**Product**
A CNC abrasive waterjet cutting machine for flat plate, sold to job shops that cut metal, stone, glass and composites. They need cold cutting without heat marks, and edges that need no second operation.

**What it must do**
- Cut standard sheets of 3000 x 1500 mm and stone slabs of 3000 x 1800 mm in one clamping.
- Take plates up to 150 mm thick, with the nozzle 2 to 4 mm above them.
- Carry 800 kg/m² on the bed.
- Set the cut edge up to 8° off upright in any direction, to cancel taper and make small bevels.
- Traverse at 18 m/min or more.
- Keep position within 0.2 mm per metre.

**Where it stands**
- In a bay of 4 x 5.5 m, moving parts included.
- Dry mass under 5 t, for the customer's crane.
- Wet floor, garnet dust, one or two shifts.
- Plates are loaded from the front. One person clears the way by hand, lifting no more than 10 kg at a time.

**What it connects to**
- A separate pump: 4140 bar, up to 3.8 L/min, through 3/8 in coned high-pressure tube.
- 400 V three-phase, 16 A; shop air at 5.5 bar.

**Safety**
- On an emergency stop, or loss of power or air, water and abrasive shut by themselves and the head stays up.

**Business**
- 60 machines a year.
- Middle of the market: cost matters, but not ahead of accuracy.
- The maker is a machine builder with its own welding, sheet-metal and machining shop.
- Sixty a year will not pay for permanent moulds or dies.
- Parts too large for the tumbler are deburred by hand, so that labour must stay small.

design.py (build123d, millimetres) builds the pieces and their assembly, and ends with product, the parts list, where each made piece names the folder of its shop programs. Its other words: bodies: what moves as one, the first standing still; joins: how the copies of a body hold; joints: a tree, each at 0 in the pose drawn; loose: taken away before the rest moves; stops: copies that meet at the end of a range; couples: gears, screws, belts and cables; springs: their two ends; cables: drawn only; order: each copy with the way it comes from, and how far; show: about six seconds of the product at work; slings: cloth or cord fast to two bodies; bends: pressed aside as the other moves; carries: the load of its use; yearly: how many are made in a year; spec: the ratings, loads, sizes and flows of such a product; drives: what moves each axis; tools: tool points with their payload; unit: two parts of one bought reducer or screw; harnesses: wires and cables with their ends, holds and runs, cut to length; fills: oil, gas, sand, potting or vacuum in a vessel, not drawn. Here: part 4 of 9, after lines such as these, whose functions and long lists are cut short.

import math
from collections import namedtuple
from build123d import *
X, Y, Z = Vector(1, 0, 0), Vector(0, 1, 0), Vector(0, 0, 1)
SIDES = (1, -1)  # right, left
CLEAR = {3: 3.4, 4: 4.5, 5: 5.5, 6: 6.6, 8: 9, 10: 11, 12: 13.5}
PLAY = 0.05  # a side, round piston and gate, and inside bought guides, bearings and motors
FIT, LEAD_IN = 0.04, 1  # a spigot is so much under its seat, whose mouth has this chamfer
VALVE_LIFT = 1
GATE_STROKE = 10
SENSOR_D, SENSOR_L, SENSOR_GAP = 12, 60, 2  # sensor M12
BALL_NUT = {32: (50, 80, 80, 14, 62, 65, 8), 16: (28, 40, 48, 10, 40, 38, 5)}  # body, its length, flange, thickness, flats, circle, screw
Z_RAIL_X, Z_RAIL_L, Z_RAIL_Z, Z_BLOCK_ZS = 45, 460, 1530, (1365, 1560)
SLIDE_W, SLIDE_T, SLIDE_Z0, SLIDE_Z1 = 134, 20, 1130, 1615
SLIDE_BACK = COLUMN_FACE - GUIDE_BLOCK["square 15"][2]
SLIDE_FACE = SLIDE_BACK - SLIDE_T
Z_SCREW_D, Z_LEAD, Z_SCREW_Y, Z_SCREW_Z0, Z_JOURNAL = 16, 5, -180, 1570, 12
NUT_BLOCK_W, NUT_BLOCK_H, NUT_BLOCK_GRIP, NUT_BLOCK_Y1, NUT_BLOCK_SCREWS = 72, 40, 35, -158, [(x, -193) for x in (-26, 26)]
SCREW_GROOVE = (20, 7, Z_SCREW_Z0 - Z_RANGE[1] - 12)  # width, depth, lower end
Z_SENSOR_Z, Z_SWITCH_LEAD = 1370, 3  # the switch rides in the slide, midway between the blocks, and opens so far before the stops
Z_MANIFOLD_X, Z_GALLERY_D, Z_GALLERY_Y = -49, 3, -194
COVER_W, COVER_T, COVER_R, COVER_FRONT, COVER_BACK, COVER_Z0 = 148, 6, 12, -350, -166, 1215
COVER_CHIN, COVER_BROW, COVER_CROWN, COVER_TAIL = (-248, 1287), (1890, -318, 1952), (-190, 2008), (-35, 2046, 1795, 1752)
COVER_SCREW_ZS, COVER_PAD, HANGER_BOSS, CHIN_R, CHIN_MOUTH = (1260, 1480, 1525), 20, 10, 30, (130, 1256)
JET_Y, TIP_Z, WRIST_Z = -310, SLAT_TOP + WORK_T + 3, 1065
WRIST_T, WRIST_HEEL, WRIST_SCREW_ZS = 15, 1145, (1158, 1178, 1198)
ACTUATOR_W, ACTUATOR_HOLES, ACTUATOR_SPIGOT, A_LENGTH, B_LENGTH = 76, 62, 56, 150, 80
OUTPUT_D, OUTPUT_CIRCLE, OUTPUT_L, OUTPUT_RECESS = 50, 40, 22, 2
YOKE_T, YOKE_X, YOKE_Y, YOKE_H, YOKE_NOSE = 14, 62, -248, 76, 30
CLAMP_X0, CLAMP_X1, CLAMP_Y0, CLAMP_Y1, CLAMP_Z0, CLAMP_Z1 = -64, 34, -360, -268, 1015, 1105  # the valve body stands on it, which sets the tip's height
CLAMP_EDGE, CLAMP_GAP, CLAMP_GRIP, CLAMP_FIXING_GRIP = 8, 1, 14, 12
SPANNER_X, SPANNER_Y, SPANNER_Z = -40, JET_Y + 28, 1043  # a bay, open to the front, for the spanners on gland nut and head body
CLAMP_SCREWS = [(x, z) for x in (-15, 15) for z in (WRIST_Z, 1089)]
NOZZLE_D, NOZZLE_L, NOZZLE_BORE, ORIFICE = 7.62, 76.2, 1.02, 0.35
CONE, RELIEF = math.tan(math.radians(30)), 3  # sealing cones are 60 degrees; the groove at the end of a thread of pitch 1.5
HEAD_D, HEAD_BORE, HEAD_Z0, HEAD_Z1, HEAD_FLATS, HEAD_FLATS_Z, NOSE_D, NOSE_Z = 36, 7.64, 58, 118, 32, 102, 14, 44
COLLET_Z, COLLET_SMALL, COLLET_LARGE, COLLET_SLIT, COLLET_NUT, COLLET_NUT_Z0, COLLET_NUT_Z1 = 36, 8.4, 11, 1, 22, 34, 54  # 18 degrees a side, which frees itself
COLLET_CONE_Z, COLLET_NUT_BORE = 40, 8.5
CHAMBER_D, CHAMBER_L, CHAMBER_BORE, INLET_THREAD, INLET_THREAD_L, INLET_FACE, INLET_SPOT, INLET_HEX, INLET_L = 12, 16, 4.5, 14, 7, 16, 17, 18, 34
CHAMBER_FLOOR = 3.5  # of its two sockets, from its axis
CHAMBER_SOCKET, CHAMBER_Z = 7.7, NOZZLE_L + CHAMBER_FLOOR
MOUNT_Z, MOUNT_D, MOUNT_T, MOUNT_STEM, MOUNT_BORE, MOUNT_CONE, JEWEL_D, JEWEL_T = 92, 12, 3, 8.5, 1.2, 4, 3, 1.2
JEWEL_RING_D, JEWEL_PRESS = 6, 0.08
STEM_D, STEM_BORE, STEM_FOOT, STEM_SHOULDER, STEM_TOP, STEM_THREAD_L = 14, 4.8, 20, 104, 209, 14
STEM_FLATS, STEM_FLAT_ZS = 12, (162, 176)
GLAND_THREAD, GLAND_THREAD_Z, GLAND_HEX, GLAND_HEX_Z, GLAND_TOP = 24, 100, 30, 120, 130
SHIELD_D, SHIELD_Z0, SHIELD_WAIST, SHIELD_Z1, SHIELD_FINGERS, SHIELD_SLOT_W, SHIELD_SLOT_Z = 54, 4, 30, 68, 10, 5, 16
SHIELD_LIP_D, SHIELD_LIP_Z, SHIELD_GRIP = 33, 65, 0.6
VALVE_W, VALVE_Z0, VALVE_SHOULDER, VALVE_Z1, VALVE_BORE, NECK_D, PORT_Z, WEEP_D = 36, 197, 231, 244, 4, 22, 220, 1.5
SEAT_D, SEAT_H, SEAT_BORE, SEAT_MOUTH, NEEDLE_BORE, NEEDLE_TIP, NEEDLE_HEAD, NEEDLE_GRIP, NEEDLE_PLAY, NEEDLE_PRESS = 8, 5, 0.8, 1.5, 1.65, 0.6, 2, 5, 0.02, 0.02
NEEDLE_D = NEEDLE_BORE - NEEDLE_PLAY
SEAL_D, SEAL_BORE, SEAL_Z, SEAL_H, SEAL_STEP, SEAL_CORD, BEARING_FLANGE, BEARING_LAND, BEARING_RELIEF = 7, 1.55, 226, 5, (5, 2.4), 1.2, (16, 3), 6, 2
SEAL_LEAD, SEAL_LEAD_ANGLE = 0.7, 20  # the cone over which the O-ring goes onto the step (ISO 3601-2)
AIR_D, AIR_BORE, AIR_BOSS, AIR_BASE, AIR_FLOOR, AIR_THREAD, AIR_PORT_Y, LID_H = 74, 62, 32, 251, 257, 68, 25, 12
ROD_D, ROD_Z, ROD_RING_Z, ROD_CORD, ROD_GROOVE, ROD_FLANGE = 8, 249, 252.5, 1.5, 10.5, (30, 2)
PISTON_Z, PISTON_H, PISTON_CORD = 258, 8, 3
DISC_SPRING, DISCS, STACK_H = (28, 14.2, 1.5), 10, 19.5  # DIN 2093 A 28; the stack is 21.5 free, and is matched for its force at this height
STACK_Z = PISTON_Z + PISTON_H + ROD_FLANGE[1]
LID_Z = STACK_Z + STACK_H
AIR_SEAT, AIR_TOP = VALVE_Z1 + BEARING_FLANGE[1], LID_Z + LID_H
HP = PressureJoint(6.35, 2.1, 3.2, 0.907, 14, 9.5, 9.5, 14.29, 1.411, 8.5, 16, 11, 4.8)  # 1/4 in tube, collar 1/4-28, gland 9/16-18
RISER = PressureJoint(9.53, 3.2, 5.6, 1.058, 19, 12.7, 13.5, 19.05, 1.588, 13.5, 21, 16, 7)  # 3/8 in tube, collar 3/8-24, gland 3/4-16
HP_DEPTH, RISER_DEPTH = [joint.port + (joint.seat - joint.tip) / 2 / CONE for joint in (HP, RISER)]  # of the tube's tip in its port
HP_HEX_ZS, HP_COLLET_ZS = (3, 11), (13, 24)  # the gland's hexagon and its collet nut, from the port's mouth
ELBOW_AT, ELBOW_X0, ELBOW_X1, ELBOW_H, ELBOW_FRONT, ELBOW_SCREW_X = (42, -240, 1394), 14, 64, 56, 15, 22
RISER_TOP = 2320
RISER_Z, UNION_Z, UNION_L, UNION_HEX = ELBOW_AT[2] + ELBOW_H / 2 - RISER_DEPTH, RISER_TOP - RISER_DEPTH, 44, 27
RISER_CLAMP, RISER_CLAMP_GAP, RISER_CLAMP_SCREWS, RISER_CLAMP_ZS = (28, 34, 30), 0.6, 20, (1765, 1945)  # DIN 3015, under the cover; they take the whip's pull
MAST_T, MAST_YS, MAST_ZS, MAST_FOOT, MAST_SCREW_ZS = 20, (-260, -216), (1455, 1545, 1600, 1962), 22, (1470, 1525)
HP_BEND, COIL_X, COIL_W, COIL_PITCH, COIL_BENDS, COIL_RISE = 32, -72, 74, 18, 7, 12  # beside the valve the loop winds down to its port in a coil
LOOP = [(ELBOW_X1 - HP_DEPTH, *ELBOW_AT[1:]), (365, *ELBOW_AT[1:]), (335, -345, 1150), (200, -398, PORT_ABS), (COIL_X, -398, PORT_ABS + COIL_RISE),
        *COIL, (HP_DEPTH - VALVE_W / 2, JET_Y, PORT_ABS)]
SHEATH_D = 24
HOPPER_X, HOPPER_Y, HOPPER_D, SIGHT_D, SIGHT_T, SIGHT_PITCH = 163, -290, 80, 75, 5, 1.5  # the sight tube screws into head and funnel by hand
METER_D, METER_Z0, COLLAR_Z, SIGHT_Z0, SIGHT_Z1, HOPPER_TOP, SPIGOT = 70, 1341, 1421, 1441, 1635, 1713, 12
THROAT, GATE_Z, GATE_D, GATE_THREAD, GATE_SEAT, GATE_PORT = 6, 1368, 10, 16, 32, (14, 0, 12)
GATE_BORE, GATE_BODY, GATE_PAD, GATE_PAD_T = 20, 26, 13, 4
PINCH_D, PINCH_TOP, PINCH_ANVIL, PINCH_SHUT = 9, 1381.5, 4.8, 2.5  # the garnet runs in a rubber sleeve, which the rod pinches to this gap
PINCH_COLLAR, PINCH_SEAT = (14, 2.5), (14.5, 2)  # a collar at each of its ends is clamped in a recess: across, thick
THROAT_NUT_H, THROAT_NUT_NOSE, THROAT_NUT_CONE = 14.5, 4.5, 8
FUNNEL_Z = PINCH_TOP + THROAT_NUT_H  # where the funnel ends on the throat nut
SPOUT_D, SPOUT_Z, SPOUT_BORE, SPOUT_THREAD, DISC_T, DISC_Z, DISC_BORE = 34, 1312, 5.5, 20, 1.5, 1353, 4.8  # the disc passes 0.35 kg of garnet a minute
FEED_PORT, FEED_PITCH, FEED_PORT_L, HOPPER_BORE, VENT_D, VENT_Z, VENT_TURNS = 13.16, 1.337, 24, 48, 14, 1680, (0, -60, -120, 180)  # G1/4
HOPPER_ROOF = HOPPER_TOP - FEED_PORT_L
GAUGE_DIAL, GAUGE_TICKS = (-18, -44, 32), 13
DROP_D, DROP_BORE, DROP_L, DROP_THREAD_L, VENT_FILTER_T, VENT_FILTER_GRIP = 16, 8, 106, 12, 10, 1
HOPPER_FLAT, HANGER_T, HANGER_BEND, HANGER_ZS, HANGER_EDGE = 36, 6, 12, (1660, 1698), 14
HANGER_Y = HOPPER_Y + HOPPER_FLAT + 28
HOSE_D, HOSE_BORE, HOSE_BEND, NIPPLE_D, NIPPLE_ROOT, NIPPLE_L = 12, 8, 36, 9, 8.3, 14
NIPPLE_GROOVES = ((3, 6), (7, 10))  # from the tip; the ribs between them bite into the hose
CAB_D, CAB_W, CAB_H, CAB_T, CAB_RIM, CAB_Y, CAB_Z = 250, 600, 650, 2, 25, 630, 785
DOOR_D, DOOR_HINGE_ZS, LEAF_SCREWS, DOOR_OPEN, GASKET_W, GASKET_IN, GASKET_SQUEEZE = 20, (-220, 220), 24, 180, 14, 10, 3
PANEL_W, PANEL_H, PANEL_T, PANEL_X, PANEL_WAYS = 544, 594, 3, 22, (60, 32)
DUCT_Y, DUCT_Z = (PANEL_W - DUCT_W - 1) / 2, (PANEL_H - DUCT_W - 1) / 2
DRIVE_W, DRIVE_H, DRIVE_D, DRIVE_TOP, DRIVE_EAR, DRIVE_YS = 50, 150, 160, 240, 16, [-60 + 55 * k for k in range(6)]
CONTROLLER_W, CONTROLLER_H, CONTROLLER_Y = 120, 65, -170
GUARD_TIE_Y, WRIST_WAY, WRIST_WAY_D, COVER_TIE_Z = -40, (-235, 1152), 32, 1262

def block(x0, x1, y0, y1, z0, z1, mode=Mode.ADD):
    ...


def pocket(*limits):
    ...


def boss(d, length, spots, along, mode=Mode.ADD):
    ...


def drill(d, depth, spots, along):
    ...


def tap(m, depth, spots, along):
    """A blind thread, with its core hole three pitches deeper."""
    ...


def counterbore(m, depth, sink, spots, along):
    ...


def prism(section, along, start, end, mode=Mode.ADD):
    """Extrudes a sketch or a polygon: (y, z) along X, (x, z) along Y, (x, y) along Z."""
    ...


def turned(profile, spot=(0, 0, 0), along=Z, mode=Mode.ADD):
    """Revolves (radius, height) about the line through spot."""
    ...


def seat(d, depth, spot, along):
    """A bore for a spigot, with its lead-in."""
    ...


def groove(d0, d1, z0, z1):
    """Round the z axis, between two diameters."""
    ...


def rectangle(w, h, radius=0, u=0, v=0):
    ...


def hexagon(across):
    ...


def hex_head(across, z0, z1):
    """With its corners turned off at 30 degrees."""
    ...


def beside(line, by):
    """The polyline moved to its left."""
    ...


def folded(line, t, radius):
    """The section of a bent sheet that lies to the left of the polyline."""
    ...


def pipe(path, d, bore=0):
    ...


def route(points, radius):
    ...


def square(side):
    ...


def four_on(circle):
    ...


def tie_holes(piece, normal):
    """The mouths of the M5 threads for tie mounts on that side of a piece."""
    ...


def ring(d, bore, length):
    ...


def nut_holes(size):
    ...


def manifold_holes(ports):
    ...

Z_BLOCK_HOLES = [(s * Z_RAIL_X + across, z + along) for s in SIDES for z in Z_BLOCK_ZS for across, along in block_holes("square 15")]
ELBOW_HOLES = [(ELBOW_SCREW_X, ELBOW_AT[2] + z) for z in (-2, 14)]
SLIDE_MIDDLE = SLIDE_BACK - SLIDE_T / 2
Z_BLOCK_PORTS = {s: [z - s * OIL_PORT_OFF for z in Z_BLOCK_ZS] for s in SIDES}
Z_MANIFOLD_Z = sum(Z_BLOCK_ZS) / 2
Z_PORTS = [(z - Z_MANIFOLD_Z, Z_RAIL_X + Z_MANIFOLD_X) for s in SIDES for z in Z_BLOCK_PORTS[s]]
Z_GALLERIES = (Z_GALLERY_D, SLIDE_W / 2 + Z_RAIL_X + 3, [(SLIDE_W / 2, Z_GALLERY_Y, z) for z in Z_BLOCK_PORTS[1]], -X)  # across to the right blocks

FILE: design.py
def make_z_slide():
    """It leads the oil to its four blocks; where the wiper runs, its back is plain."""
    half, (wide, deep, low) = SLIDE_W / 2, SCREW_GROOVE
    with BuildPart() as part:
        block(-half, half, SLIDE_FACE, SLIDE_BACK, SLIDE_Z0, SLIDE_Z1)
        prism(rectangle(wide, 2 * (SLIDE_Z1 - low), 6, 0, SLIDE_Z1), Y, SLIDE_BACK - deep, SLIDE_BACK, Mode.SUBTRACT)  # clears the ball screw
        counterbore(4, SLIDE_T, 5, [(x, SLIDE_FACE, z) for x, z in Z_BLOCK_HOLES], Y)
        drill(6, SLIDE_T, [(x, SLIDE_FACE, z) for x, z in ELBOW_HOLES], Y)
        drill(SENSOR_D, SLIDE_T, [(0, SLIDE_FACE, Z_SENSOR_Z)], Y)
        drill(*Z_GALLERIES)
        tap(4, 7, *Z_GALLERIES[2:])
        drill(Z_GALLERY_D, SLIDE_T, [(-Z_RAIL_X, SLIDE_FACE, z) for z in Z_BLOCK_PORTS[-1]], Y)
        drill(Z_GALLERY_D - 0.5, Z_GALLERY_Y - SLIDE_FACE, [(-Z_RAIL_X, SLIDE_FACE, z) for z in Z_BLOCK_PORTS[1]], Y)
        drill(Z_GALLERY_D - 0.5, SLIDE_BACK - Z_GALLERY_Y, [(Z_RAIL_X, SLIDE_BACK, z) for z in Z_BLOCK_PORTS[1]], -Y)
        tap(5, 12, [(Z_MANIFOLD_X - v, SLIDE_FACE, Z_MANIFOLD_Z + u) for u, v in manifold_holes(Z_PORTS)], Y)
        tap(5, 12, tie_holes("Z slide", -Y), Y)
        drill(8, SLIDE_T, [(MAST_X, SLIDE_FACE, z) for z in MAST_SCREW_ZS], Y)
        tap(5, 14, [(x, y, SLIDE_Z1) for x, y in NUT_BLOCK_SCREWS], -Z)
        tap(8, 18, [(half, SLIDE_MIDDLE, z) for z in WRIST_SCREW_ZS], -X)
        for s in SIDES:
            tap(5, 13, [(s * half, SLIDE_MIDDLE, z) for z in COVER_SCREW_ZS], X * -s)
    return part.part


def make_z_nut_block():
    """Nut housing 16."""
    with BuildPart() as part:
        block(-NUT_BLOCK_W / 2, NUT_BLOCK_W / 2, SLIDE_FACE, NUT_BLOCK_Y1, 0, NUT_BLOCK_H)
        seat(BALL_NUT[16][0], NUT_BLOCK_H, (0, Z_SCREW_Y, NUT_BLOCK_H), -Z)
        tap(5, 12, [(x, Z_SCREW_Y + y, NUT_BLOCK_H) for x, y in nut_holes(16)], -Z)
        counterbore(5, NUT_BLOCK_H, NUT_BLOCK_H - NUT_BLOCK_GRIP, [(x, y, NUT_BLOCK_H) for x, y in NUT_BLOCK_SCREWS], -Z)
    return part.part


COVER_HOLES = [(CLEAR[5], (COVER_W - SLIDE_W) / 2, [(s * COVER_W / 2, SLIDE_MIDDLE, z) for z in COVER_SCREW_ZS], X * -s) for s in SIDES]
HANGER_THREADS = (5, HANGER_BOSS, [(COVER_W / 2, HANGER_Y, z) for z in HANGER_ZS], -X)


def cover_casting(stock=0):
    """Open under its chin and behind, with slots for the pressure line, and stock on the pads that lie on the slide."""
    (chin_y, chin_z), (brow, bend_y, bend_z), (tail, top, wing, waist) = COVER_CHIN, COVER_BROW, COVER_TAIL
    side = [(2 * chin_y - COVER_FRONT, 2 * COVER_Z0 - chin_z), (COVER_FRONT, chin_z), (COVER_FRONT, brow), (bend_y, bend_z), COVER_CROWN, (tail, top)]
    x, y, z = ELBOW_AT
    with BuildPart() as part:
        for wall, mode in ((0, Mode.ADD), (COVER_T, Mode.SUBTRACT)):
            low, *bends, high = beside(side, -wall)
            with BuildPart(mode=mode) as body:
                prism([low, *[(*bend, r - wall) for bend, r in zip(bends, (CHIN_R, 90, 70, 500))], high, (tail + 60, high[1]), (tail + 60, low[1])],
                      X, wall - COVER_W / 2, COVER_W / 2 - wall)
                fillet([e for e in body.edges() if abs(e.center().X) > 1 and e.center().Y < tail - 10 and e.center().Z > COVER_Z0], COVER_R - wall)
        prism([(COVER_FRONT - 1, COVER_Z0), (COVER_BACK, COVER_Z0, 8), (COVER_BACK, waist, 25), (tail - 5, wing, 10), (tail - 5, top + 20), (COVER_FRONT - 1, top + 20)],
              X, -COVER_W, COVER_W, Mode.INTERSECT)
        prism(rectangle(CHIN_MOUTH[0], 2 * (CHIN_MOUTH[1] - COVER_Z0), 10, 0, COVER_Z0), Y, COVER_FRONT, COVER_BACK, Mode.SUBTRACT)
        for _, deep, spots, along in COVER_HOLES:
            boss(COVER_PAD, deep + stock, spots, along)
        boss(COVER_PAD, *HANGER_THREADS[1:])
        prism(rectangle(14, 400, 6.9, x, y + 190), Z, bend_z, top + 20, Mode.SUBTRACT)
        prism(rectangle(200, 28, 13.9, y + 86, z), X, SLIDE_W / 2 - 1, COVER_W, Mode.SUBTRACT)
    return part.part


def make_z_cover():
    """Rises with the slide."""
    with BuildPart() as part:
        add(cover_casting())
        for holes in (*COVER_HOLES, HANGER_THREADS):
            drill(*holes)
    return part.part


# ======== Wrist ========

A_SEAT = SLIDE_W / 2 + WRIST_T


def make_wrist_bracket():
    half = ACTUATOR_W / 2 + 2
    with BuildPart() as part:
        prism([(JET_Y - half, WRIST_Z - half, 8), (JET_Y + half, WRIST_Z - half, 8), (SLIDE_BACK, WRIST_HEEL), (SLIDE_BACK, COVER_Z0 - 5), (SLIDE_FACE - 25, COVER_Z0 - 5, 10),
               (JET_Y - half, WRIST_Z + half, 8)], X, 0, WRIST_T)
        seat(ACTUATOR_SPIGOT, WRIST_T, (WRIST_T, JET_Y, WRIST_Z), -X)
        drill(5, WRIST_T, [(0, JET_Y + y, WRIST_Z + z) for y, z in square(ACTUATOR_HOLES)], X)
        drill(CLEAR[8], WRIST_T, [(0, SLIDE_MIDDLE, z) for z in WRIST_SCREW_ZS], X)
        seat(WRIST_WAY_D, WRIST_T, (WRIST_T, *WRIST_WAY), -X)
    return part.part


def actuator_sockets(length):
    """For power and for the encoder."""
    return [(ACTUATOR_W / 2 + 10, 0, a * 13 - length / 2 - 9) for a in SIDES]


def actuator(length):
    """A sealed servo with its strain wave gear; the output points to +z from the flange's seat."""
    with BuildPart() as part:
        prism(rectangle(ACTUATOR_W, ACTUATOR_W, 5), Z, -length, 0)
        for x, y in square(ACTUATOR_W):
            prism([(x, y), (x * 0.36, y), (x, y * 0.36)], Z, -length, -8, Mode.SUBTRACT)
        chamfer(part.faces().sort_by(Axis.Z)[0].edges(), 4)
        drill(CLEAR[5], 8, [(x, y, 0) for x, y in square(ACTUATOR_HOLES)], -Z)
        boss(ACTUATOR_SPIGOT - FIT, 4, [(0, 0, 0)], Z)
        boss(17, 10, actuator_sockets(length), -X)
        drill(OUTPUT_D + 2 * PLAY, 24, [(0, 0, 4)], -Z)
        drill(OUTPUT_D + 6 + 2 * PLAY, 10 + 2 * PLAY, [(0, 0, PLAY - 10)], -Z)
    return part.part


def make_actuator_output():
    with BuildPart() as part:
        boss(OUTPUT_D - FIT, 20 + OUTPUT_L, [(0, 0, -20)], Z)
        boss(OUTPUT_D + 6, 10, [(0, 0, -20)], Z)
        drill(4, 10, [(x, y, OUTPUT_L) for x, y in four_on(OUTPUT_CIRCLE)], -Z)
    return part.part


def make_tilt_yoke():
    """About the wrist's centre."""
    back, half = YOKE_Y - JET_Y, ACTUATOR_W / 2
    with BuildPart() as part:
        prism([(YOKE_X, -YOKE_NOSE), (YOKE_X, back, 10), (-half, back), (-half, back - YOKE_T), (YOKE_X - YOKE_T, back - YOKE_T, 11), (YOKE_X - YOKE_T, -YOKE_NOSE)], Z, -YOKE_H / 2, YOKE_H / 2)
        drill(OUTPUT_D, OUTPUT_RECESS, [(YOKE_X, 0, 0)], -X)
        counterbore(4, YOKE_T, 5, [(YOKE_X - YOKE_T, y, z) for y, z in four_on(OUTPUT_CIRCLE)], X)
        seat(ACTUATOR_SPIGOT, YOKE_T, (0, back, 0), -Y)
        drill(5, YOKE_T, [(x, back, z) for x, z in square(ACTUATOR_HOLES)], -Y)
    return part.part


def clamp_half(y0, y1):
    """One half of the split housing that grips the inlet tube."""
    prism([(CLAMP_X0, CLAMP_Z0, 25), (CLAMP_X1, CLAMP_Z0, 10), (CLAMP_X1, CLAMP_Z1, 10), (CLAMP_X0, CLAMP_Z1, 40)], Y, y0, y1)
    drill(STEM_D, CLAMP_Z1 - CLAMP_Z0, [(0, JET_Y, CLAMP_Z0)], Z)


def spanner_bay():
    prism([(SPANNER_X, CLAMP_Z0), (CLAMP_X1, CLAMP_Z0), (CLAMP_X1, SPANNER_Z), (SPANNER_X, SPANNER_Z, 8)], Y, CLAMP_Y0, SPANNER_Y, Mode.SUBTRACT)


def make_head_clamp():
    split = JET_Y + CLAMP_GAP / 2
    length = CLAMP_Y1 - split
    with BuildPart() as part:
        clamp_half(split, CLAMP_Y1)
        spanner_bay()
        drill(OUTPUT_D, OUTPUT_RECESS, [(0, CLAMP_Y1, WRIST_Z)], -Y)
        counterbore(4, length, length - OUTPUT_RECESS - CLAMP_FIXING_GRIP, [(x, split, WRIST_Z + z) for x, z in four_on(OUTPUT_CIRCLE)], Y)
        tap(6, 18, [(x, split, z) for x, z in CLAMP_SCREWS], Y)
    return part.part


def make_clamp_cap():
    length = JET_Y - CLAMP_GAP / 2 - CLAMP_Y0
    with BuildPart() as part:
        clamp_half(CLAMP_Y0, CLAMP_Y0 + length)
        spanner_bay()
        fillet(part.faces().sort_by(Axis.Y)[0].edges(), CLAMP_EDGE)
        counterbore(6, length, length - CLAMP_GRIP, [(x, CLAMP_Y0, z) for x, z in CLAMP_SCREWS], Y)
    return part.part


# ======== Cutting head and on/off valve ========

SEAT_TOP = STEM_TOP + SEAT_H
JEWEL_Z = MOUNT_Z + MOUNT_T - JEWEL_T
NEEDLE_Z = SEAT_TOP - (SEAT_MOUTH - NEEDLE_TIP) / 2 / CONE
NEEDLE_PROFILE = [(NEEDLE_TIP / 2, NEEDLE_Z), (NEEDLE_D / 2, NEEDLE_Z + (NEEDLE_D - NEEDLE_TIP) / 2 / CONE), (NEEDLE_D / 2, ROD_Z - 1),
                  *[((NEEDLE_HEAD + over) / 2, ROD_Z + z) for over, z in ((NEEDLE_PRESS, 0), (NEEDLE_PRESS, NEEDLE_GRIP - 1), (-0.1, NEEDLE_GRIP - 0.5), (-0.1, NEEDLE_GRIP))]]
BEARING_Z = SEAL_Z + SEAL_H
WEEP_Z = VALVE_SHOULDER + RELIEF / 2
HEAD_WEEP = (2, HEAD_D / 2, [(HEAD_D / 2, 0, MOUNT_Z + 2)], -X)
VALVE_WEEPS = [(WEEP_D, VALVE_W / 2, [(0, VALVE_W / 2, STEM_TOP - 1)], -Y), (WEEP_D, NECK_D / 2, [(0, NECK_D / 2, WEEP_Z)], -Y),
               (WEEP_D, (VALVE_W - HP.d) / 2, [(HP.port - 1.25 - VALVE_W / 2, VALVE_W / 2, PORT_Z)], -Y)]  # seat, needle seal, and the inlet's cone; all open to the rear
LID_HOLES = (5, 5, [(a * 22, 0, AIR_TOP) for a in SIDES], -Z)  # blind, for a pin spanner
LID_VENT = (5, LID_H, [(0, 22, AIR_TOP)], -Z)  # for the breather


def make_mixing_tube():
    r, bore = NOZZLE_D / 2, NOZZLE_BORE / 2
    with BuildPart() as part:
        turned([(bore, 0), (2, 0), (r, 10), (r, NOZZLE_L), (2.2, NOZZLE_L), (bore, NOZZLE_L - 6)])
    return part.part


def make_head_body():
    """One bore centres the orifice mount and the mixing tube; the nose takes the collet's nut."""
    r, nose, face = HEAD_D / 2, NOSE_D / 2, (0, -INLET_FACE, CHAMBER_Z)
    with BuildPart() as part:
        turned([(0, NOSE_Z), (nose - 0.8, NOSE_Z), (nose, NOSE_Z + 0.8), (nose, HEAD_Z0), (r - 2, HEAD_Z0), (r, HEAD_Z0 + 2), (r, HEAD_Z1 - 1), (r - 1, HEAD_Z1), (0, HEAD_Z1)])
        groove(NOSE_D - 1.6, NOSE_D, HEAD_Z0 - 2, HEAD_Z0)
        groove(SHIELD_LIP_D, HEAD_D, SHIELD_LIP_Z, SHIELD_Z1)
        drill(GLAND_THREAD, HEAD_Z1 - GLAND_THREAD_Z, [(0, 0, HEAD_Z1)], -Z)
        groove(0, GLAND_THREAD + 0.5, GLAND_THREAD_Z - RELIEF, GLAND_THREAD_Z)
        drill(STEM_FOOT + 0.2, HEAD_Z1 - MOUNT_Z, [(0, 0, HEAD_Z1)], -Z)
        drill(HEAD_BORE, HEAD_Z1, [(0, 0, 0)], Z)
        for s in SIDES:
            pocket(s * HEAD_FLATS / 2, s * r, -r, r, HEAD_FLATS_Z, HEAD_Z1)
        drill(INLET_SPOT, r - INLET_FACE, [face], -Y)
        drill(INLET_THREAD, INLET_THREAD_L, [face], Y)
        drill(INLET_THREAD - 1, INLET_THREAD_L + 2, [face], Y)
        drill(CHAMBER_D, INLET_FACE + CHAMBER_L / 2, [face], Y)
        drill(3.5, HEAD_D, [face], Y)  # to push the chamber out
        drill(*HEAD_WEEP)
    return part.part


def make_collet():
    """A slit sleeve with a taper head, 0.04 closer than the mixing tube."""
    bore = NOZZLE_D / 2 - 0.02
    with BuildPart() as part:
        turned([(bore, COLLET_Z), (COLLET_SMALL / 2, COLLET_Z), (COLLET_SMALL / 2, COLLET_CONE_Z), (COLLET_LARGE / 2, NOSE_Z), (bore, NOSE_Z)])
        pocket(0, NOSE_D, -COLLET_SLIT / 2, COLLET_SLIT / 2, COLLET_Z, NOSE_Z)
    return part.part


def make_collet_nut():
    floor, bore, slope = NOSE_Z - 2, COLLET_NUT_BORE / 2, (COLLET_LARGE - COLLET_SMALL) / 2 / (NOSE_Z - COLLET_CONE_Z)
    cone = [(bore, COLLET_CONE_Z - (COLLET_SMALL / 2 - bore) / slope), (COLLET_SMALL / 2 + (floor - COLLET_CONE_Z) * slope, floor)]
    with BuildPart() as part:
        hex_head(COLLET_NUT, COLLET_NUT_Z0, COLLET_NUT_Z1)
        turned([(0, COLLET_NUT_Z0), (bore, COLLET_NUT_Z0), *cone, (NOSE_D / 2, floor), (NOSE_D / 2, COLLET_NUT_Z1), (0, COLLET_NUT_Z1)], mode=Mode.SUBTRACT)
        groove(0, NOSE_D + 0.4, floor, NOSE_Z)
    return part.part


def make_mixing_chamber():
    """A wear insert with a T bore, along y. The mixing tube and the orifice mount's stem stand in its sockets, and keep it in line with the jet."""
    r, half = (CHAMBER_D - 0.03) / 2, CHAMBER_L / 2
    with BuildPart() as part:
        turned([(0, -half), (r - 0.3, -half), (r, 0.3 - half), (r, half - 0.3), (r - 0.3, half), (0, half)], along=Y)
        drill(CHAMBER_BORE, CHAMBER_D, [(0, 0, -CHAMBER_D / 2)], Z)
        drill(CHAMBER_BORE, half, [(0, 0, 0)], -Y)
        for s in SIDES:
            drill(CHAMBER_SOCKET, CHAMBER_D / 2, [(0, 0, s * CHAMBER_FLOOR)], Z * s)
    return part.part


INLET_NOSE, INLET_HEX_ZS = 2.5, (12, 18)


def nipple_ribs(tip, way):
    for ends in NIPPLE_GROOVES:
        groove(NIPPLE_ROOT, NIPPLE_D, *sorted(tip + way * z for z in ends))


def make_abrasive_inlet():
    """Its nose holds the mixing chamber; the hose goes on its other end."""
    r, nose, nipple = INLET_THREAD / 2, CHAMBER_D / 2 - 0.2, NIPPLE_D / 2
    with BuildPart() as part:
        turned([(0, 0), (nose, 0), (nose, INLET_NOSE - 0.5), (r - 0.7, INLET_NOSE - 0.5), (r, INLET_NOSE + 0.2), (r, INLET_HEX_ZS[0]), (nipple, INLET_HEX_ZS[0]), (nipple, INLET_L - 2),
                (nipple - 0.8, INLET_L), (0, INLET_L)])
        hex_head(INLET_HEX, *INLET_HEX_ZS)
        groove(INLET_THREAD - 1.6, INLET_THREAD, INLET_HEX_ZS[0] - 2, INLET_HEX_ZS[0])
        nipple_ribs(INLET_L, -1)
        drill(CHAMBER_BORE, INLET_L, [(0, 0, 0)], Z)
    return part.part


def make_jewel_ring():
    """Centres and seals the jewel; the inlet tube's face covers its rim."""
    return ring(JEWEL_RING_D + JEWEL_PRESS, JEWEL_D - JEWEL_PRESS, JEWEL_T)


def make_orifice_mount():
    """The jewel lies on the floor of its pocket, in a plastic ring."""
    stem, low, top, pocket_r, bore = (HEAD_BORE - 0.03) / 2, MOUNT_Z - MOUNT_STEM, MOUNT_Z + MOUNT_T, JEWEL_RING_D / 2, MOUNT_BORE / 2
    with BuildPart() as part:
        turned([(MOUNT_CONE / 2, low), (stem - 0.4, low), (stem, low + 0.4), (stem, MOUNT_Z), (MOUNT_D / 2, MOUNT_Z), (MOUNT_D / 2, top - 0.3), (MOUNT_D / 2 - 0.3, top), (pocket_r, top), (pocket_r, JEWEL_Z),
                (bore, JEWEL_Z), (bore, low + (MOUNT_CONE / 2 - bore) / CONE)])
        groove(2 * stem - 0.5, 2 * stem, MOUNT_Z - 0.8, MOUNT_Z)
    return part.part

def make_inlet_tube():
    """Both ends seal metal to metal, on narrow lands. It is held by its flats to screw the valve on."""
    low, r, bore = MOUNT_Z + MOUNT_T, STEM_D / 2, STEM_BORE / 2
    with BuildPart() as part:
        turned([(bore, low), (4.5, low), (STEM_FOOT / 2, low + 1), (STEM_FOOT / 2, STEM_SHOULDER), (r, STEM_SHOULDER), (r, STEM_TOP - 1.5), (r - 1.5, STEM_TOP), (bore, STEM_TOP)])
        for s in SIDES:
            pocket(s * STEM_FLATS / 2, s * r, -r, r, *STEM_FLAT_ZS)
    return part.part


def make_gland_nut():
    r, bore = GLAND_THREAD / 2, STEM_D / 2 + 0.1
    with BuildPart() as part:
        turned([(0, STEM_SHOULDER), (r - 1.2, STEM_SHOULDER), (r, STEM_SHOULDER + 1.2), (r, GLAND_HEX_Z), (0, GLAND_HEX_Z)])
        hex_head(GLAND_HEX, GLAND_HEX_Z, GLAND_TOP)
        groove(GLAND_THREAD - 2.3, GLAND_THREAD, GLAND_HEX_Z - RELIEF, GLAND_HEX_Z)
        turned([(0, STEM_SHOULDER), (bore + 0.5, STEM_SHOULDER), (bore, STEM_SHOULDER + 0.5), (bore, GLAND_TOP), (0, GLAND_TOP)], mode=Mode.SUBTRACT)
    return part.part


def make_spray_shield():
    """Stretched over the head body, with a lip in its groove; the skirt is slotted into fingers."""
    r, lip = HEAD_D / 2 - SHIELD_GRIP, SHIELD_LIP_D / 2 - SHIELD_GRIP
    with BuildPart() as part:
        turned([(24, SHIELD_Z0), (SHIELD_D / 2, SHIELD_Z0), (22, SHIELD_WAIST), (22, SHIELD_Z1), (lip, SHIELD_Z1), (lip, SHIELD_LIP_Z), (r, SHIELD_LIP_Z),
                (r, HEAD_Z0), (19, SHIELD_WAIST)])
        with PolarLocations(0, SHIELD_FINGERS // 2, angular_range=180):
            pocket(-SHIELD_D, SHIELD_D, -SHIELD_SLOT_W / 2, SHIELD_SLOT_W / 2, SHIELD_Z0, SHIELD_SLOT_Z)
    return part.part


def pressure_port(spot, along, joint=HP):
    """The thread for a gland, and the 60 degree seat for the tube's cone."""
    thread, core, end = joint.gland / 2, round(joint.gland - joint.gland_pitch, 1) / 2, joint.port + (joint.seat - joint.bore) / 2 / CONE
    turned([(0, 0), (thread, 0), (thread, joint.gland_l), (core, joint.gland_l), (core, joint.port), (joint.seat / 2, joint.port), (joint.bore / 2, end), (0, end)], spot, along, Mode.SUBTRACT)


def make_valve_body():
    """The inlet tube presses the seat up into it; seal and bearing go in from above. Each joint has a weep hole."""
    half, neck = VALVE_W / 2, NECK_D / 2
    with BuildPart() as part:
        prism(rectangle(VALVE_W, VALVE_W, 4), Z, VALVE_Z0, VALVE_SHOULDER)
        turned([(0, VALVE_SHOULDER), (neck, VALVE_SHOULDER), (neck, VALVE_Z1 - 1.2), (neck - 1.2, VALVE_Z1), (0, VALVE_Z1)])
        groove(NECK_D - 2.3, NECK_D, VALVE_SHOULDER, VALVE_SHOULDER + RELIEF)
        turned([(0, VALVE_Z0), (STEM_D / 2, VALVE_Z0), (STEM_D / 2, STEM_TOP + 1), (SEAT_D / 2, STEM_TOP + 1), (SEAT_D / 2, SEAT_TOP), (VALVE_BORE / 2, SEAT_TOP), (VALVE_BORE / 2, SEAL_Z),
                (SEAL_D / 2, SEAL_Z), (SEAL_D / 2, VALVE_Z1 - 1.2), (SEAL_D / 2 + 0.4, VALVE_Z1), (0, VALVE_Z1)], mode=Mode.SUBTRACT)
        groove(0, STEM_D + 0.5, STEM_TOP + 1 - RELIEF, STEM_TOP + 1)
        pressure_port((-half, 0, PORT_Z), X)
        drill(HP.bore, half, [(-half, 0, PORT_Z)], X)
        for weep in VALVE_WEEPS:
            drill(*weep)
    return part.part


def make_valve_seat():
    r = (SEAT_D - FIT) / 2
    with BuildPart() as part:
        turned([(SEAT_BORE / 2, STEM_TOP), (r - 0.3, STEM_TOP), (r, STEM_TOP + 0.3), (r, SEAT_TOP - 0.3), (r - 0.3, SEAT_TOP), (SEAT_MOUTH / 2, SEAT_TOP),
                (SEAT_BORE / 2, SEAT_TOP - (SEAT_MOUTH - SEAT_BORE) / 2 / CONE)])
    return part.part


def make_needle():
    with BuildPart() as part:
        turned([(0, NEEDLE_Z), *NEEDLE_PROFILE, (0, ROD_Z + NEEDLE_GRIP)])
    return part.part


def make_needle_seal():
    """Its grip on the needle and the O-ring on its step start the seal; the water then presses it tight."""
    step, shoulder = SEAL_STEP[0] / 2, SEAL_Z + SEAL_STEP[1]
    nose = step - SEAL_LEAD * math.tan(math.radians(SEAL_LEAD_ANGLE))
    with BuildPart() as part:
        turned([(0, SEAL_Z), (nose, SEAL_Z), (step, SEAL_Z + SEAL_LEAD), (step, shoulder), (SEAL_D / 2, shoulder), (SEAL_D / 2, BEARING_Z), (0, BEARING_Z)])
        drill(SEAL_BORE, SEAL_H, [(0, 0, SEAL_Z)], Z)
    return part.part


BEARING_WEEP = (1, SEAL_D / 2, [(0, SEAL_D / 2, WEEP_Z)], -Y)


def make_needle_bearing():
    """Backs the seal against 15 kN; the air cylinder clamps its flange."""
    with BuildPart() as part:
        boss(SEAL_D - 0.03, VALVE_Z1 - BEARING_Z, [(0, 0, BEARING_Z)], Z)
        boss(*BEARING_FLANGE, [(0, 0, VALVE_Z1)], Z)
        drill(NEEDLE_D + NEEDLE_PLAY, BEARING_LAND, [(0, 0, BEARING_Z)], Z)
        drill(BEARING_RELIEF, AIR_SEAT - BEARING_Z - BEARING_LAND, [(0, 0, AIR_SEAT)], -Z)
        groove(SEAL_D - 0.8, SEAL_D, WEEP_Z - 0.8, WEEP_Z + 0.8)
        drill(*BEARING_WEEP)
    return part.part


def o_ring(bore, cord):
    with BuildPart() as part:
        Torus((bore + cord) / 2, cord / 2)
    return part.part


AIR_PORT = (5, AIR_FLOOR - AIR_BASE, [(0, AIR_PORT_Y, AIR_BASE)], Z)


def make_air_cylinder():
    r, bore, boss_r, low = AIR_D / 2, AIR_BORE / 2, AIR_BOSS / 2, VALVE_SHOULDER + RELIEF
    with BuildPart() as part:
        turned([(NECK_D / 2, low), (boss_r - 0.5, low), (boss_r, low + 0.5), (boss_r, AIR_BASE), (r - 2, AIR_BASE), (r, AIR_BASE + 2), (r, AIR_TOP - 0.5), (r - 0.5, AIR_TOP),
                (AIR_THREAD / 2, AIR_TOP), (AIR_THREAD / 2, LID_Z), (bore + 0.7, LID_Z), (bore, LID_Z - 2), (bore, AIR_FLOOR), (ROD_D / 2, AIR_FLOOR), (ROD_D / 2, AIR_SEAT), (NECK_D / 2, AIR_SEAT)])
        groove(0, AIR_THREAD + 0.5, LID_Z, LID_Z + RELIEF)
        groove(0, NECK_D + 0.5, AIR_SEAT - RELIEF, AIR_SEAT)
        groove(0, ROD_GROOVE, ROD_RING_Z - 1, ROD_RING_Z + 1)
        drill(*AIR_PORT)
    return part.part


def make_air_piston():
    r, top, middle = AIR_BORE / 2 - PLAY, PISTON_Z + PISTON_H, PISTON_Z + PISTON_H / 2
    with BuildPart() as part:
        turned([(ROD_D / 2, PISTON_Z), (r - 0.5, PISTON_Z), (r, PISTON_Z + 0.5), (r, top - 0.5), (r - 0.5, top), (ROD_D / 2 + 0.5, top), (ROD_D / 2, top - 0.5)])
        groove(AIR_BORE - 5, AIR_BORE, middle - 2, middle + 2)
    return part.part


def make_piston_rod():
    """Takes the springs' force to the needle, and guides the springs; pressed through the piston, 0.03 tight."""
    slip, tight, flange, guide, seat_z, top = (ROD_D - FIT) / 2, (ROD_D + 0.03) / 2, ROD_FLANGE[0] / 2, DISC_SPRING[1] / 2 - 0.1, PISTON_Z + PISTON_H, LID_Z - VALVE_LIFT
    with BuildPart() as part:
        turned([(0, ROD_Z), (slip - 0.5, ROD_Z), (slip, ROD_Z + 1.2), (slip, PISTON_Z), (tight, PISTON_Z + 0.5), (tight, seat_z), (flange, seat_z), (flange, STACK_Z), (guide, STACK_Z),
                (guide, top - 0.5), (guide - 0.5, top), (0, top)])
        drill(NEEDLE_HEAD, NEEDLE_GRIP, [(0, 0, ROD_Z)], Z)
    return part.part


def make_spring_stack():
    """Shut, its 1260 N outdo the water's 860 N on the needle; open, its 1830 N give way to that and the air's 1630 N. The seals' friction is 200 N.
    The discs lie face to face, and are drawn as one"""
    (outer, inner, t), disc = DISC_SPRING, STACK_H / DISCS
    with BuildPart() as part:
        turned([(inner / 2, 0), (outer / 2, 0), (outer / 2, STACK_H), (inner / 2, STACK_H)])
        for k in range(DISCS + 1):
            mouth, land = (outer / 2, inner / 2 + 0.6) if k % 2 else (inner / 2, outer / 2 - 0.6)
            turned([(mouth, k * disc - disc + t), (mouth, k * disc + disc - t), (land, k * disc)], mode=Mode.SUBTRACT)
    return part.part


def make_air_lid():
    r = AIR_THREAD / 2
    with BuildPart() as part:
        turned([(0, LID_Z), (r - 1.2, LID_Z), (r, LID_Z + 1.2), (r, AIR_TOP - 1.2), (r - 1.2, AIR_TOP), (0, AIR_TOP)])
        drill(*LID_HOLES)
        drill(*LID_VENT)
    return part.part


def make_breather():
    """Its membrane lets the spring's room breathe, and keeps water and grit out."""
    with BuildPart() as part:
        boss(5, 5, [(0, 0, 0)], -Z)
        hex_head(8, 0, 5)
        drill(2, 8.5, [(0, 0, -5)], Z)
        drill(1, 8, [(0, -4, 2.5)], Y)
    return part.part


FITTING_L, FITTING_Z = 18, 11


def make_air_fitting():
    """A push-in elbow M5 for 4 mm hose, which leaves along x."""
    with BuildPart() as part:
        boss(5, 4, [(0, 0, 0)], -Z)
        prism(hexagon(8), Z, 0, 4)
        boss(8, FITTING_Z + 5, [(0, 0, 0)], Z)
        boss(9, FITTING_L, [(0, 0, FITTING_Z)], X)
        drill(2, FITTING_Z + 5, [(0, 0, -4)], Z)
        drill(2.5, FITTING_L, [(0, 0, FITTING_Z)], X)
    return part.part


# ======== Pressure line ========

RISER_L = RISER_TOP - RISER_Z
MAST_X = ELBOW_AT[0] - (RISER_CLAMP[0] + MAST_T) / 2
MAST_THREADS = (6, MAST_T, [(MAST_T / 2, ELBOW_AT[1] + a * RISER_CLAMP_SCREWS / 2, z) for z in RISER_CLAMP_ZS for a in SIDES], -X)


def pressure_tube(path, joint):
    r = joint.d / 2 + 1
    with BuildPart() as part:
        pipe(path, joint.d, joint.bore)
        for spot, along in ((path @ 0, path % 0), (path @ 1, -(path % 1))):
            turned([(joint.tip / 2, 0), (r, 0), (r, (r - joint.tip / 2) / CONE)], spot, along, Mode.SUBTRACT)
    return part.part


def make_pressure_riser():
    return pressure_tube(Edge.make_line((0, 0, 0), (0, 0, RISER_L)), RISER)


def make_pressure_loop():
    """It springs as the wrist tilts."""
    return pressure_tube(route(LOOP, HP_BEND), HP)


def make_loop_sheath():
    a, b, c, d = [Vector(p) for p in LOOP[2:6]]
    with BuildPart() as part:
        pipe(route([a + (b - a) * 0.25, b, c, c + (d - c) * 0.3], HP_BEND), SHEATH_D, HP.d + 0.6)
    return part.part


def collar_top(joint):
    """From the port's mouth."""
    return joint.thread_l - 0.5 - (HP_DEPTH if joint == HP else RISER_DEPTH)


def pressure_collar(joint):
    """From the port's mouth; it is screwed onto the tube's left-hand thread."""
    with BuildPart() as part:
        boss(joint.collar, joint.collar_l, [(0, 0, collar_top(joint))], -Z)
        drill(joint.d, joint.collar_l, [(0, 0, collar_top(joint))], -Z)
    return part.part


def pressure_gland(joint):
    """From the port's mouth, pointing to -z. It turns freely on the tube, and presses on the collar; its collet is then closed on the plain tube,
    and keeps bending and twist from thread and cone. Gland, collet and nut are drawn as one"""
    nose = (0, 0, 0.5 - joint.gland_l)
    with BuildPart() as part:
        boss(joint.gland, HP_COLLET_ZS[0] - nose[2], [nose], Z)
        for zs in (HP_HEX_ZS, HP_COLLET_ZS):
            prism(hexagon(joint.hexagon), Z, *zs)
        for d, top in ((joint.collar + 0.2, collar_top(joint)), (joint.d + 0.2, HP_COLLET_ZS[0]), (joint.d, HP_COLLET_ZS[1])):
            drill(d, top - nose[2], [nose], Z)
    return part.part


def make_pressure_elbow():
    """Each port has its weep hole."""
    x, y, z = ELBOW_AT
    front, top = y - ELBOW_FRONT, z + ELBOW_H / 2
    with BuildPart() as part:
        block(ELBOW_X0, ELBOW_X1, front, SLIDE_FACE, z - 12, top)
        pressure_port((ELBOW_X1, y, z), -X)
        pressure_port((x, y, top), -Z, RISER)
        drill(HP.bore, ELBOW_X1 - x, [(ELBOW_X1, y, z)], -X)
        drill(RISER.bore, ELBOW_H / 2 + 1.5, [(x, y, top)], -Z)
        drill(WEEP_D, ELBOW_FRONT, [(ELBOW_X1 - HP.port + 1.25, front, z), (x, front, top - RISER.port + 1.25)], Y)
        drill(CLEAR[6], 60, [(u, front, v) for u, v in ELBOW_HOLES], Y)
    return part.part


def make_pressure_union():
    """Where the pump's whip ends."""
    with BuildPart() as part:
        prism(hexagon(UNION_HEX), Z, 0, UNION_L)
        for mouth, along in ((Z * 0, Z), (Z * UNION_L, -Z)):
            pressure_port(mouth, along, RISER)
            drill(WEEP_D, UNION_HEX / 2, [mouth + along * (RISER.port - 1.25)], Y)
        drill(RISER.bore, UNION_L, [(0, 0, 0)], Z)
    return part.part


def make_riser_mast():
    """Stands on the slide's face, clear of the deck, and carries the riser's two clamps."""
    (front, back), (low, knee, hip, top), foot = MAST_YS, MAST_ZS, SLIDE_FACE - MAST_FOOT
    with BuildPart() as part:
        prism([(SLIDE_FACE, low), (SLIDE_FACE, hip), (back, hip + 20, 12), (back, top, 3), (front, top, 3), (front, hip, 12), (foot, knee, 12), (foot, low, 3)], X, -MAST_T / 2, MAST_T / 2)
        drill(*MAST_THREADS)
        drill(CLEAR[8], MAST_FOOT, [(0, foot, z) for z in MAST_SCREW_ZS], Y)
    return part.part


def make_riser_clamp():
    """One of a pair of halves."""
    high, long, wide = RISER_CLAMP
    with BuildPart() as part:
        prism(rectangle(long, wide, 3), X, RISER_CLAMP_GAP / 2, high / 2)
        drill(RISER.d, wide, [(0, 0, -wide / 2)], Z)
        drill(CLEAR[6], high / 2, [(0, a * RISER_CLAMP_SCREWS / 2, 0) for a in SIDES], X)
    return part.part


# ======== Abrasive feed ========

HOPPER_THREADS = (5, HOPPER_FLAT - HOPPER_BORE / 2 + 1, [(0, HOPPER_FLAT, z) for z in HANGER_ZS], -Y)
HOPPER_VENTS = [(VENT_D, HOPPER_D / 2 - 20, [way * HOPPER_D / 2 + Z * VENT_Z], -way) for way in [X.rotate(Axis.Z, turn) for turn in VENT_TURNS]]
DISC_TOP = DISC_Z + DISC_T
GATE_WAY = (GATE_THREAD - 1.5, GATE_SEAT + PINCH_ANVIL, [(0, GATE_SEAT, GATE_Z)], -Y)  # its flat floor is the anvil
GATE_WEEP = (4, GATE_Z - METER_Z0, [(0, 17, METER_Z0)], Z)  # drains the gate's bore, and shows a split sleeve
THROAT_CORE, THROAT_THREAD_L = SPOUT_THREAD - 1.5, THROAT_NUT_H - RELIEF


def make_hopper_head():
    """It has a G1/4 port, and vents for the air that brings the abrasive."""
    r, seat = HOPPER_D / 2, SIGHT_D / 2
    with BuildPart() as part:
        turned([(seat, SIGHT_Z1 - SPIGOT), (r + 1, SIGHT_Z1 - SPIGOT), (r + 1, SIGHT_Z1 + 4), (r, SIGHT_Z1 + 5), (r, HOPPER_TOP - 2), (r - 2, HOPPER_TOP), (0, HOPPER_TOP), (0, HOPPER_ROOF),
                (HOPPER_BORE / 2, HOPPER_ROOF), (HOPPER_BORE / 2, SIGHT_Z1), (seat, SIGHT_Z1)])
        groove(0, SIGHT_D + 0.5, SIGHT_Z1 - RELIEF, SIGHT_Z1)
        pocket(-r, r, HOPPER_FLAT, r + 1, SIGHT_Z1 + 10, HOPPER_TOP)
        drill(FEED_PORT, FEED_PORT_L, [(0, 0, HOPPER_TOP)], -Z)
        tap(*HOPPER_THREADS)
        for vent in HOPPER_VENTS:
            drill(*vent)
    return part.part


def make_drop_tube():
    """Screwed into the port from below, from its shoulder. The heap shuts its mouth, so that the abrasive never rises to the vents."""
    r, bore, thread = DROP_D / 2, DROP_BORE / 2, FEED_PORT / 2
    with BuildPart() as part:
        turned([(bore, -DROP_L), (r - 2, -DROP_L), (r, 2 - DROP_L), (r, 0), (thread, 0), (thread, DROP_THREAD_L - 1), (thread - 1, DROP_THREAD_L), (bore, DROP_THREAD_L)])
        groove(FEED_PORT - 2, FEED_PORT, 0, RELIEF)
    return part.part


def make_vent_filter():
    """Open-cell foam behind the vents: it passes the air and keeps the dust. Drawn free; it grips the drop tube and the bore."""
    return ring(HOPPER_BORE + VENT_FILTER_GRIP, DROP_D - VENT_FILTER_GRIP, VENT_FILTER_T)


def make_sight_tube():
    return ring(SIGHT_D, SIGHT_D - 2 * SIGHT_T, SIGHT_Z1 - SIGHT_Z0)


def make_metering_body():
    """A funnel. The throat nut clamps the pinch tube's upper collar, and the metering disc its lower one; both seat on the metal."""
    r, seat, face = HOPPER_D / 2 + 1, SIGHT_D / 2, (0, GATE_SEAT, GATE_Z)
    with BuildPart() as part:
        turned([(SPOUT_THREAD / 2, METER_Z0), (METER_D / 2 - 2, METER_Z0), (METER_D / 2, METER_Z0 + 2), (METER_D / 2, COLLAR_Z), (r, COLLAR_Z), (r, SIGHT_Z0 + SPIGOT), (seat, SIGHT_Z0 + SPIGOT),
                (seat, SIGHT_Z0), (SIGHT_D / 2 - SIGHT_T, SIGHT_Z0), (SPOUT_THREAD / 2, FUNNEL_Z), (SPOUT_THREAD / 2, PINCH_TOP + RELIEF), (THROAT_CORE / 2, PINCH_TOP + RELIEF),
                (THROAT_CORE / 2, PINCH_TOP), (PINCH_D / 2, PINCH_TOP), (PINCH_D / 2, DISC_TOP), (SPOUT_THREAD / 2, DISC_TOP)])
        groove(0, SPOUT_THREAD + 0.5, DISC_TOP - RELIEF, DISC_TOP)
        groove(0, SIGHT_D + 0.5, SIGHT_Z0, SIGHT_Z0 + RELIEF)
        drill(GATE_BODY + 2, METER_D / 2 - GATE_SEAT, [face], Y)
        drill(GATE_THREAD, 11, [face], -Y)
        drill(*GATE_WAY)
        drill(*GATE_WEEP)
        for z, along in ((PINCH_TOP, -Z), (DISC_TOP, Z)):
            drill(*PINCH_SEAT, [(0, 0, z)], along)
    return part.part


def make_pinch_tube():
    """Drawn free; its collars are squeezed by a fifth, and the rod presses it flat between them."""
    (d, t), low, high = PINCH_COLLAR, PINCH_SEAT[1], PINCH_TOP - DISC_TOP - PINCH_SEAT[1]
    with BuildPart() as part:
        turned([(THROAT / 2, low - t), (d / 2, low - t), (d / 2, low), (PINCH_D / 2, low), (PINCH_D / 2, high), (d / 2, high), (d / 2, high + t), (THROAT / 2, high + t)])
    return part.part


def throat_nut_blank():
    r, nose = SPOUT_THREAD / 2, THROAT_CORE / 2 - 0.4
    with BuildPart() as part:
        turned([(THROAT / 2, 0), (nose, 0), (nose, THROAT_NUT_NOSE - 1), (r, THROAT_NUT_NOSE), (r, THROAT_NUT_H - 1), (r - 1, THROAT_NUT_H), (r - 1.5, THROAT_NUT_H), (THROAT / 2, THROAT_NUT_H - THROAT_NUT_CONE)])
    return part.part


def make_throat_nut():
    """The funnel's tip; its throat takes a hexagon key."""
    with BuildPart() as part:
        add(throat_nut_blank())
        prism(hexagon(THROAT), Z, 0, THROAT_NUT_H, Mode.SUBTRACT)
    return part.part


def make_metering_disc():
    return ring(SPOUT_THREAD - 2, DISC_BORE, DISC_T)


SPOUT_VENT = (3, SPOUT_D / 2, [(-SPOUT_D / 2, 0, METER_Z0 - 10)], X)  # breaks the jet's suction


def make_hopper_spout():
    """Screwed in by hand, it holds the metering disc."""
    nipple, thread, shoulder = NIPPLE_D / 2, SPOUT_THREAD / 2, METER_Z0 - 2
    with BuildPart() as part:
        turned([(0, SPOUT_Z - NIPPLE_L), (nipple - 0.8, SPOUT_Z - NIPPLE_L), (nipple, SPOUT_Z - NIPPLE_L + 2), (nipple, SPOUT_Z), (SPOUT_D / 2, SPOUT_Z + 2), (SPOUT_D / 2, shoulder), (thread, shoulder),
                (thread, DISC_Z - 1), (thread - 1, DISC_Z), (0, DISC_Z)])
        groove(SPOUT_THREAD - 2.3, SPOUT_THREAD, shoulder, shoulder + RELIEF)
        nipple_ribs(SPOUT_Z - NIPPLE_L, 1)
        drill(SPOUT_BORE, DISC_Z - SPOUT_Z + NIPPLE_L, [(0, 0, DISC_Z)], -Z)
        drill(*SPOUT_VENT)
    return part.part


def make_gate_cylinder():
    """Single acting, sprung out; from its seat, with the nose to -z."""
    with BuildPart() as part:
        turned([(0, -10), (GATE_THREAD / 2, -10), (GATE_THREAD / 2, 0), (GATE_BODY / 2, 0), (GATE_BODY / 2, 36, 2), (0, 36)])
        boss(10, GATE_PORT[0], [GATE_PORT], -X)
        drill(5, 4.5, [GATE_PORT], -X)
        drill(GATE_D + 2 * PLAY, 20, [(0, 0, -10)], Z)
        drill(GATE_BORE + 2 * PLAY, GATE_STROKE + 6, [(0, 0, 8)], Z)
    return part.part


def make_gate_rod():
    """Its rounded pad spans the flattened tube, and never meets the garnet."""
    tip = GATE_SEAT + PINCH_ANVIL - PINCH_SHUT
    with BuildPart() as part:
        turned([(0, -tip), (GATE_PAD / 2, -tip, 1.5), (GATE_PAD / 2, GATE_PAD_T - tip), (GATE_D / 2, GATE_PAD_T - tip), (GATE_D / 2, 8), (GATE_BORE / 2, 8), (GATE_BORE / 2, 14), (0, 14)])
    return part.part


HANGER_FOLDS = [(COVER_W / 2, HOPPER_Y + HOPPER_FLAT + 45), (COVER_W / 2, HOPPER_Y + HOPPER_FLAT), (HOPPER_X + 16, HOPPER_Y + HOPPER_FLAT)]
HANGER_HOLES = [(CLEAR[5], HANGER_T, [(x, y, z) for z in HANGER_ZS], along) for x, y, along in ((COVER_W / 2, HANGER_Y, X), (HOPPER_X, HOPPER_Y + HOPPER_FLAT, Y))]


def make_hopper_hanger():
    with BuildPart() as part:
        prism(folded(HANGER_FOLDS, HANGER_T, HANGER_BEND), Z, HANGER_ZS[0] - HANGER_EDGE, HANGER_ZS[1] + HANGER_EDGE)
        for holes in HANGER_HOLES:
            drill(*holes)
    return part.part


def make_hopper_feed():
    """The inlet tee with its gauge and hose coupling, on a G1/4 nipple."""
    with BuildPart() as part:
        turned([(0, -10), (FEED_PORT / 2, -10), (FEED_PORT / 2, 0), (12, 0), (12, 14), (16, 14), (16, 48), (11, 50), (11, 70), (13, 70), (13, 88), (0, 88)])
        boss(12, 34, [(0, 0, 32)], Vector(-0.5, -0.85, 0))
        turned([(0, -16), (22, -16, 3), (22, 2), (19, 2), (19, 0), (0, 0)], GAUGE_DIAL, -Y)
        dial = Plane(GAUGE_DIAL, X, -Y)
        with BuildSketch(dial) as ticks, PolarLocations(15.5, GAUGE_TICKS, -45, 270, endpoint=True):
            Rectangle(4, 0.6)
        extrude(ticks.sketch, -0.3, mode=Mode.SUBTRACT)
        with BuildSketch(dial) as pointer, PolarLocations(4, 1, 120):
            Rectangle(20, 1.2)
        extrude(pointer.sketch, 1)
        drill(8, 98, [(0, 0, -10)], Z)
    return part.part


ABRASIVE_START, ABRASIVE_END = (HOPPER_X, HOPPER_Y, SPOUT_Z - 2), (0, JET_Y - CHAMBER_L / 2 - 20, TIP_Z + CHAMBER_Z)


def make_abrasive_hose():
    front = JET_Y - CHAMBER_L / 2 - INLET_L - HOSE_BEND
    with BuildPart() as part:
        pipe(route([ABRASIVE_START, (HOPPER_X, HOPPER_Y, 1275), (98, -300, 1225), (94, -362, 1130), (0, front, 1085), (0, front, ABRASIVE_END[2]), ABRASIVE_END], HOSE_BEND), HOSE_D, HOSE_BORE)
    return part.part


# ======== Drive cabinet, from the middle of its back ========

DOOR_AXIS = (CAB_D, CAB_W / 2 + 7)
HINGE_HOLES = {"cabinet": CAB_D - 14, "door": CAB_D + 10}
PANEL_FACE, DOOR_INSIDE = PANEL_X + PANEL_T, CAB_D + DOOR_D - CAB_T
PANEL_SCREWS = [(a * DUCT_Y, b * DUCT_Z) for a in SIDES for b in SIDES]
DRIVE_Z, CONTROLLER_Z = DRIVE_TOP - DRIVE_H / 2, DRIVE_TOP - CONTROLLER_H / 2
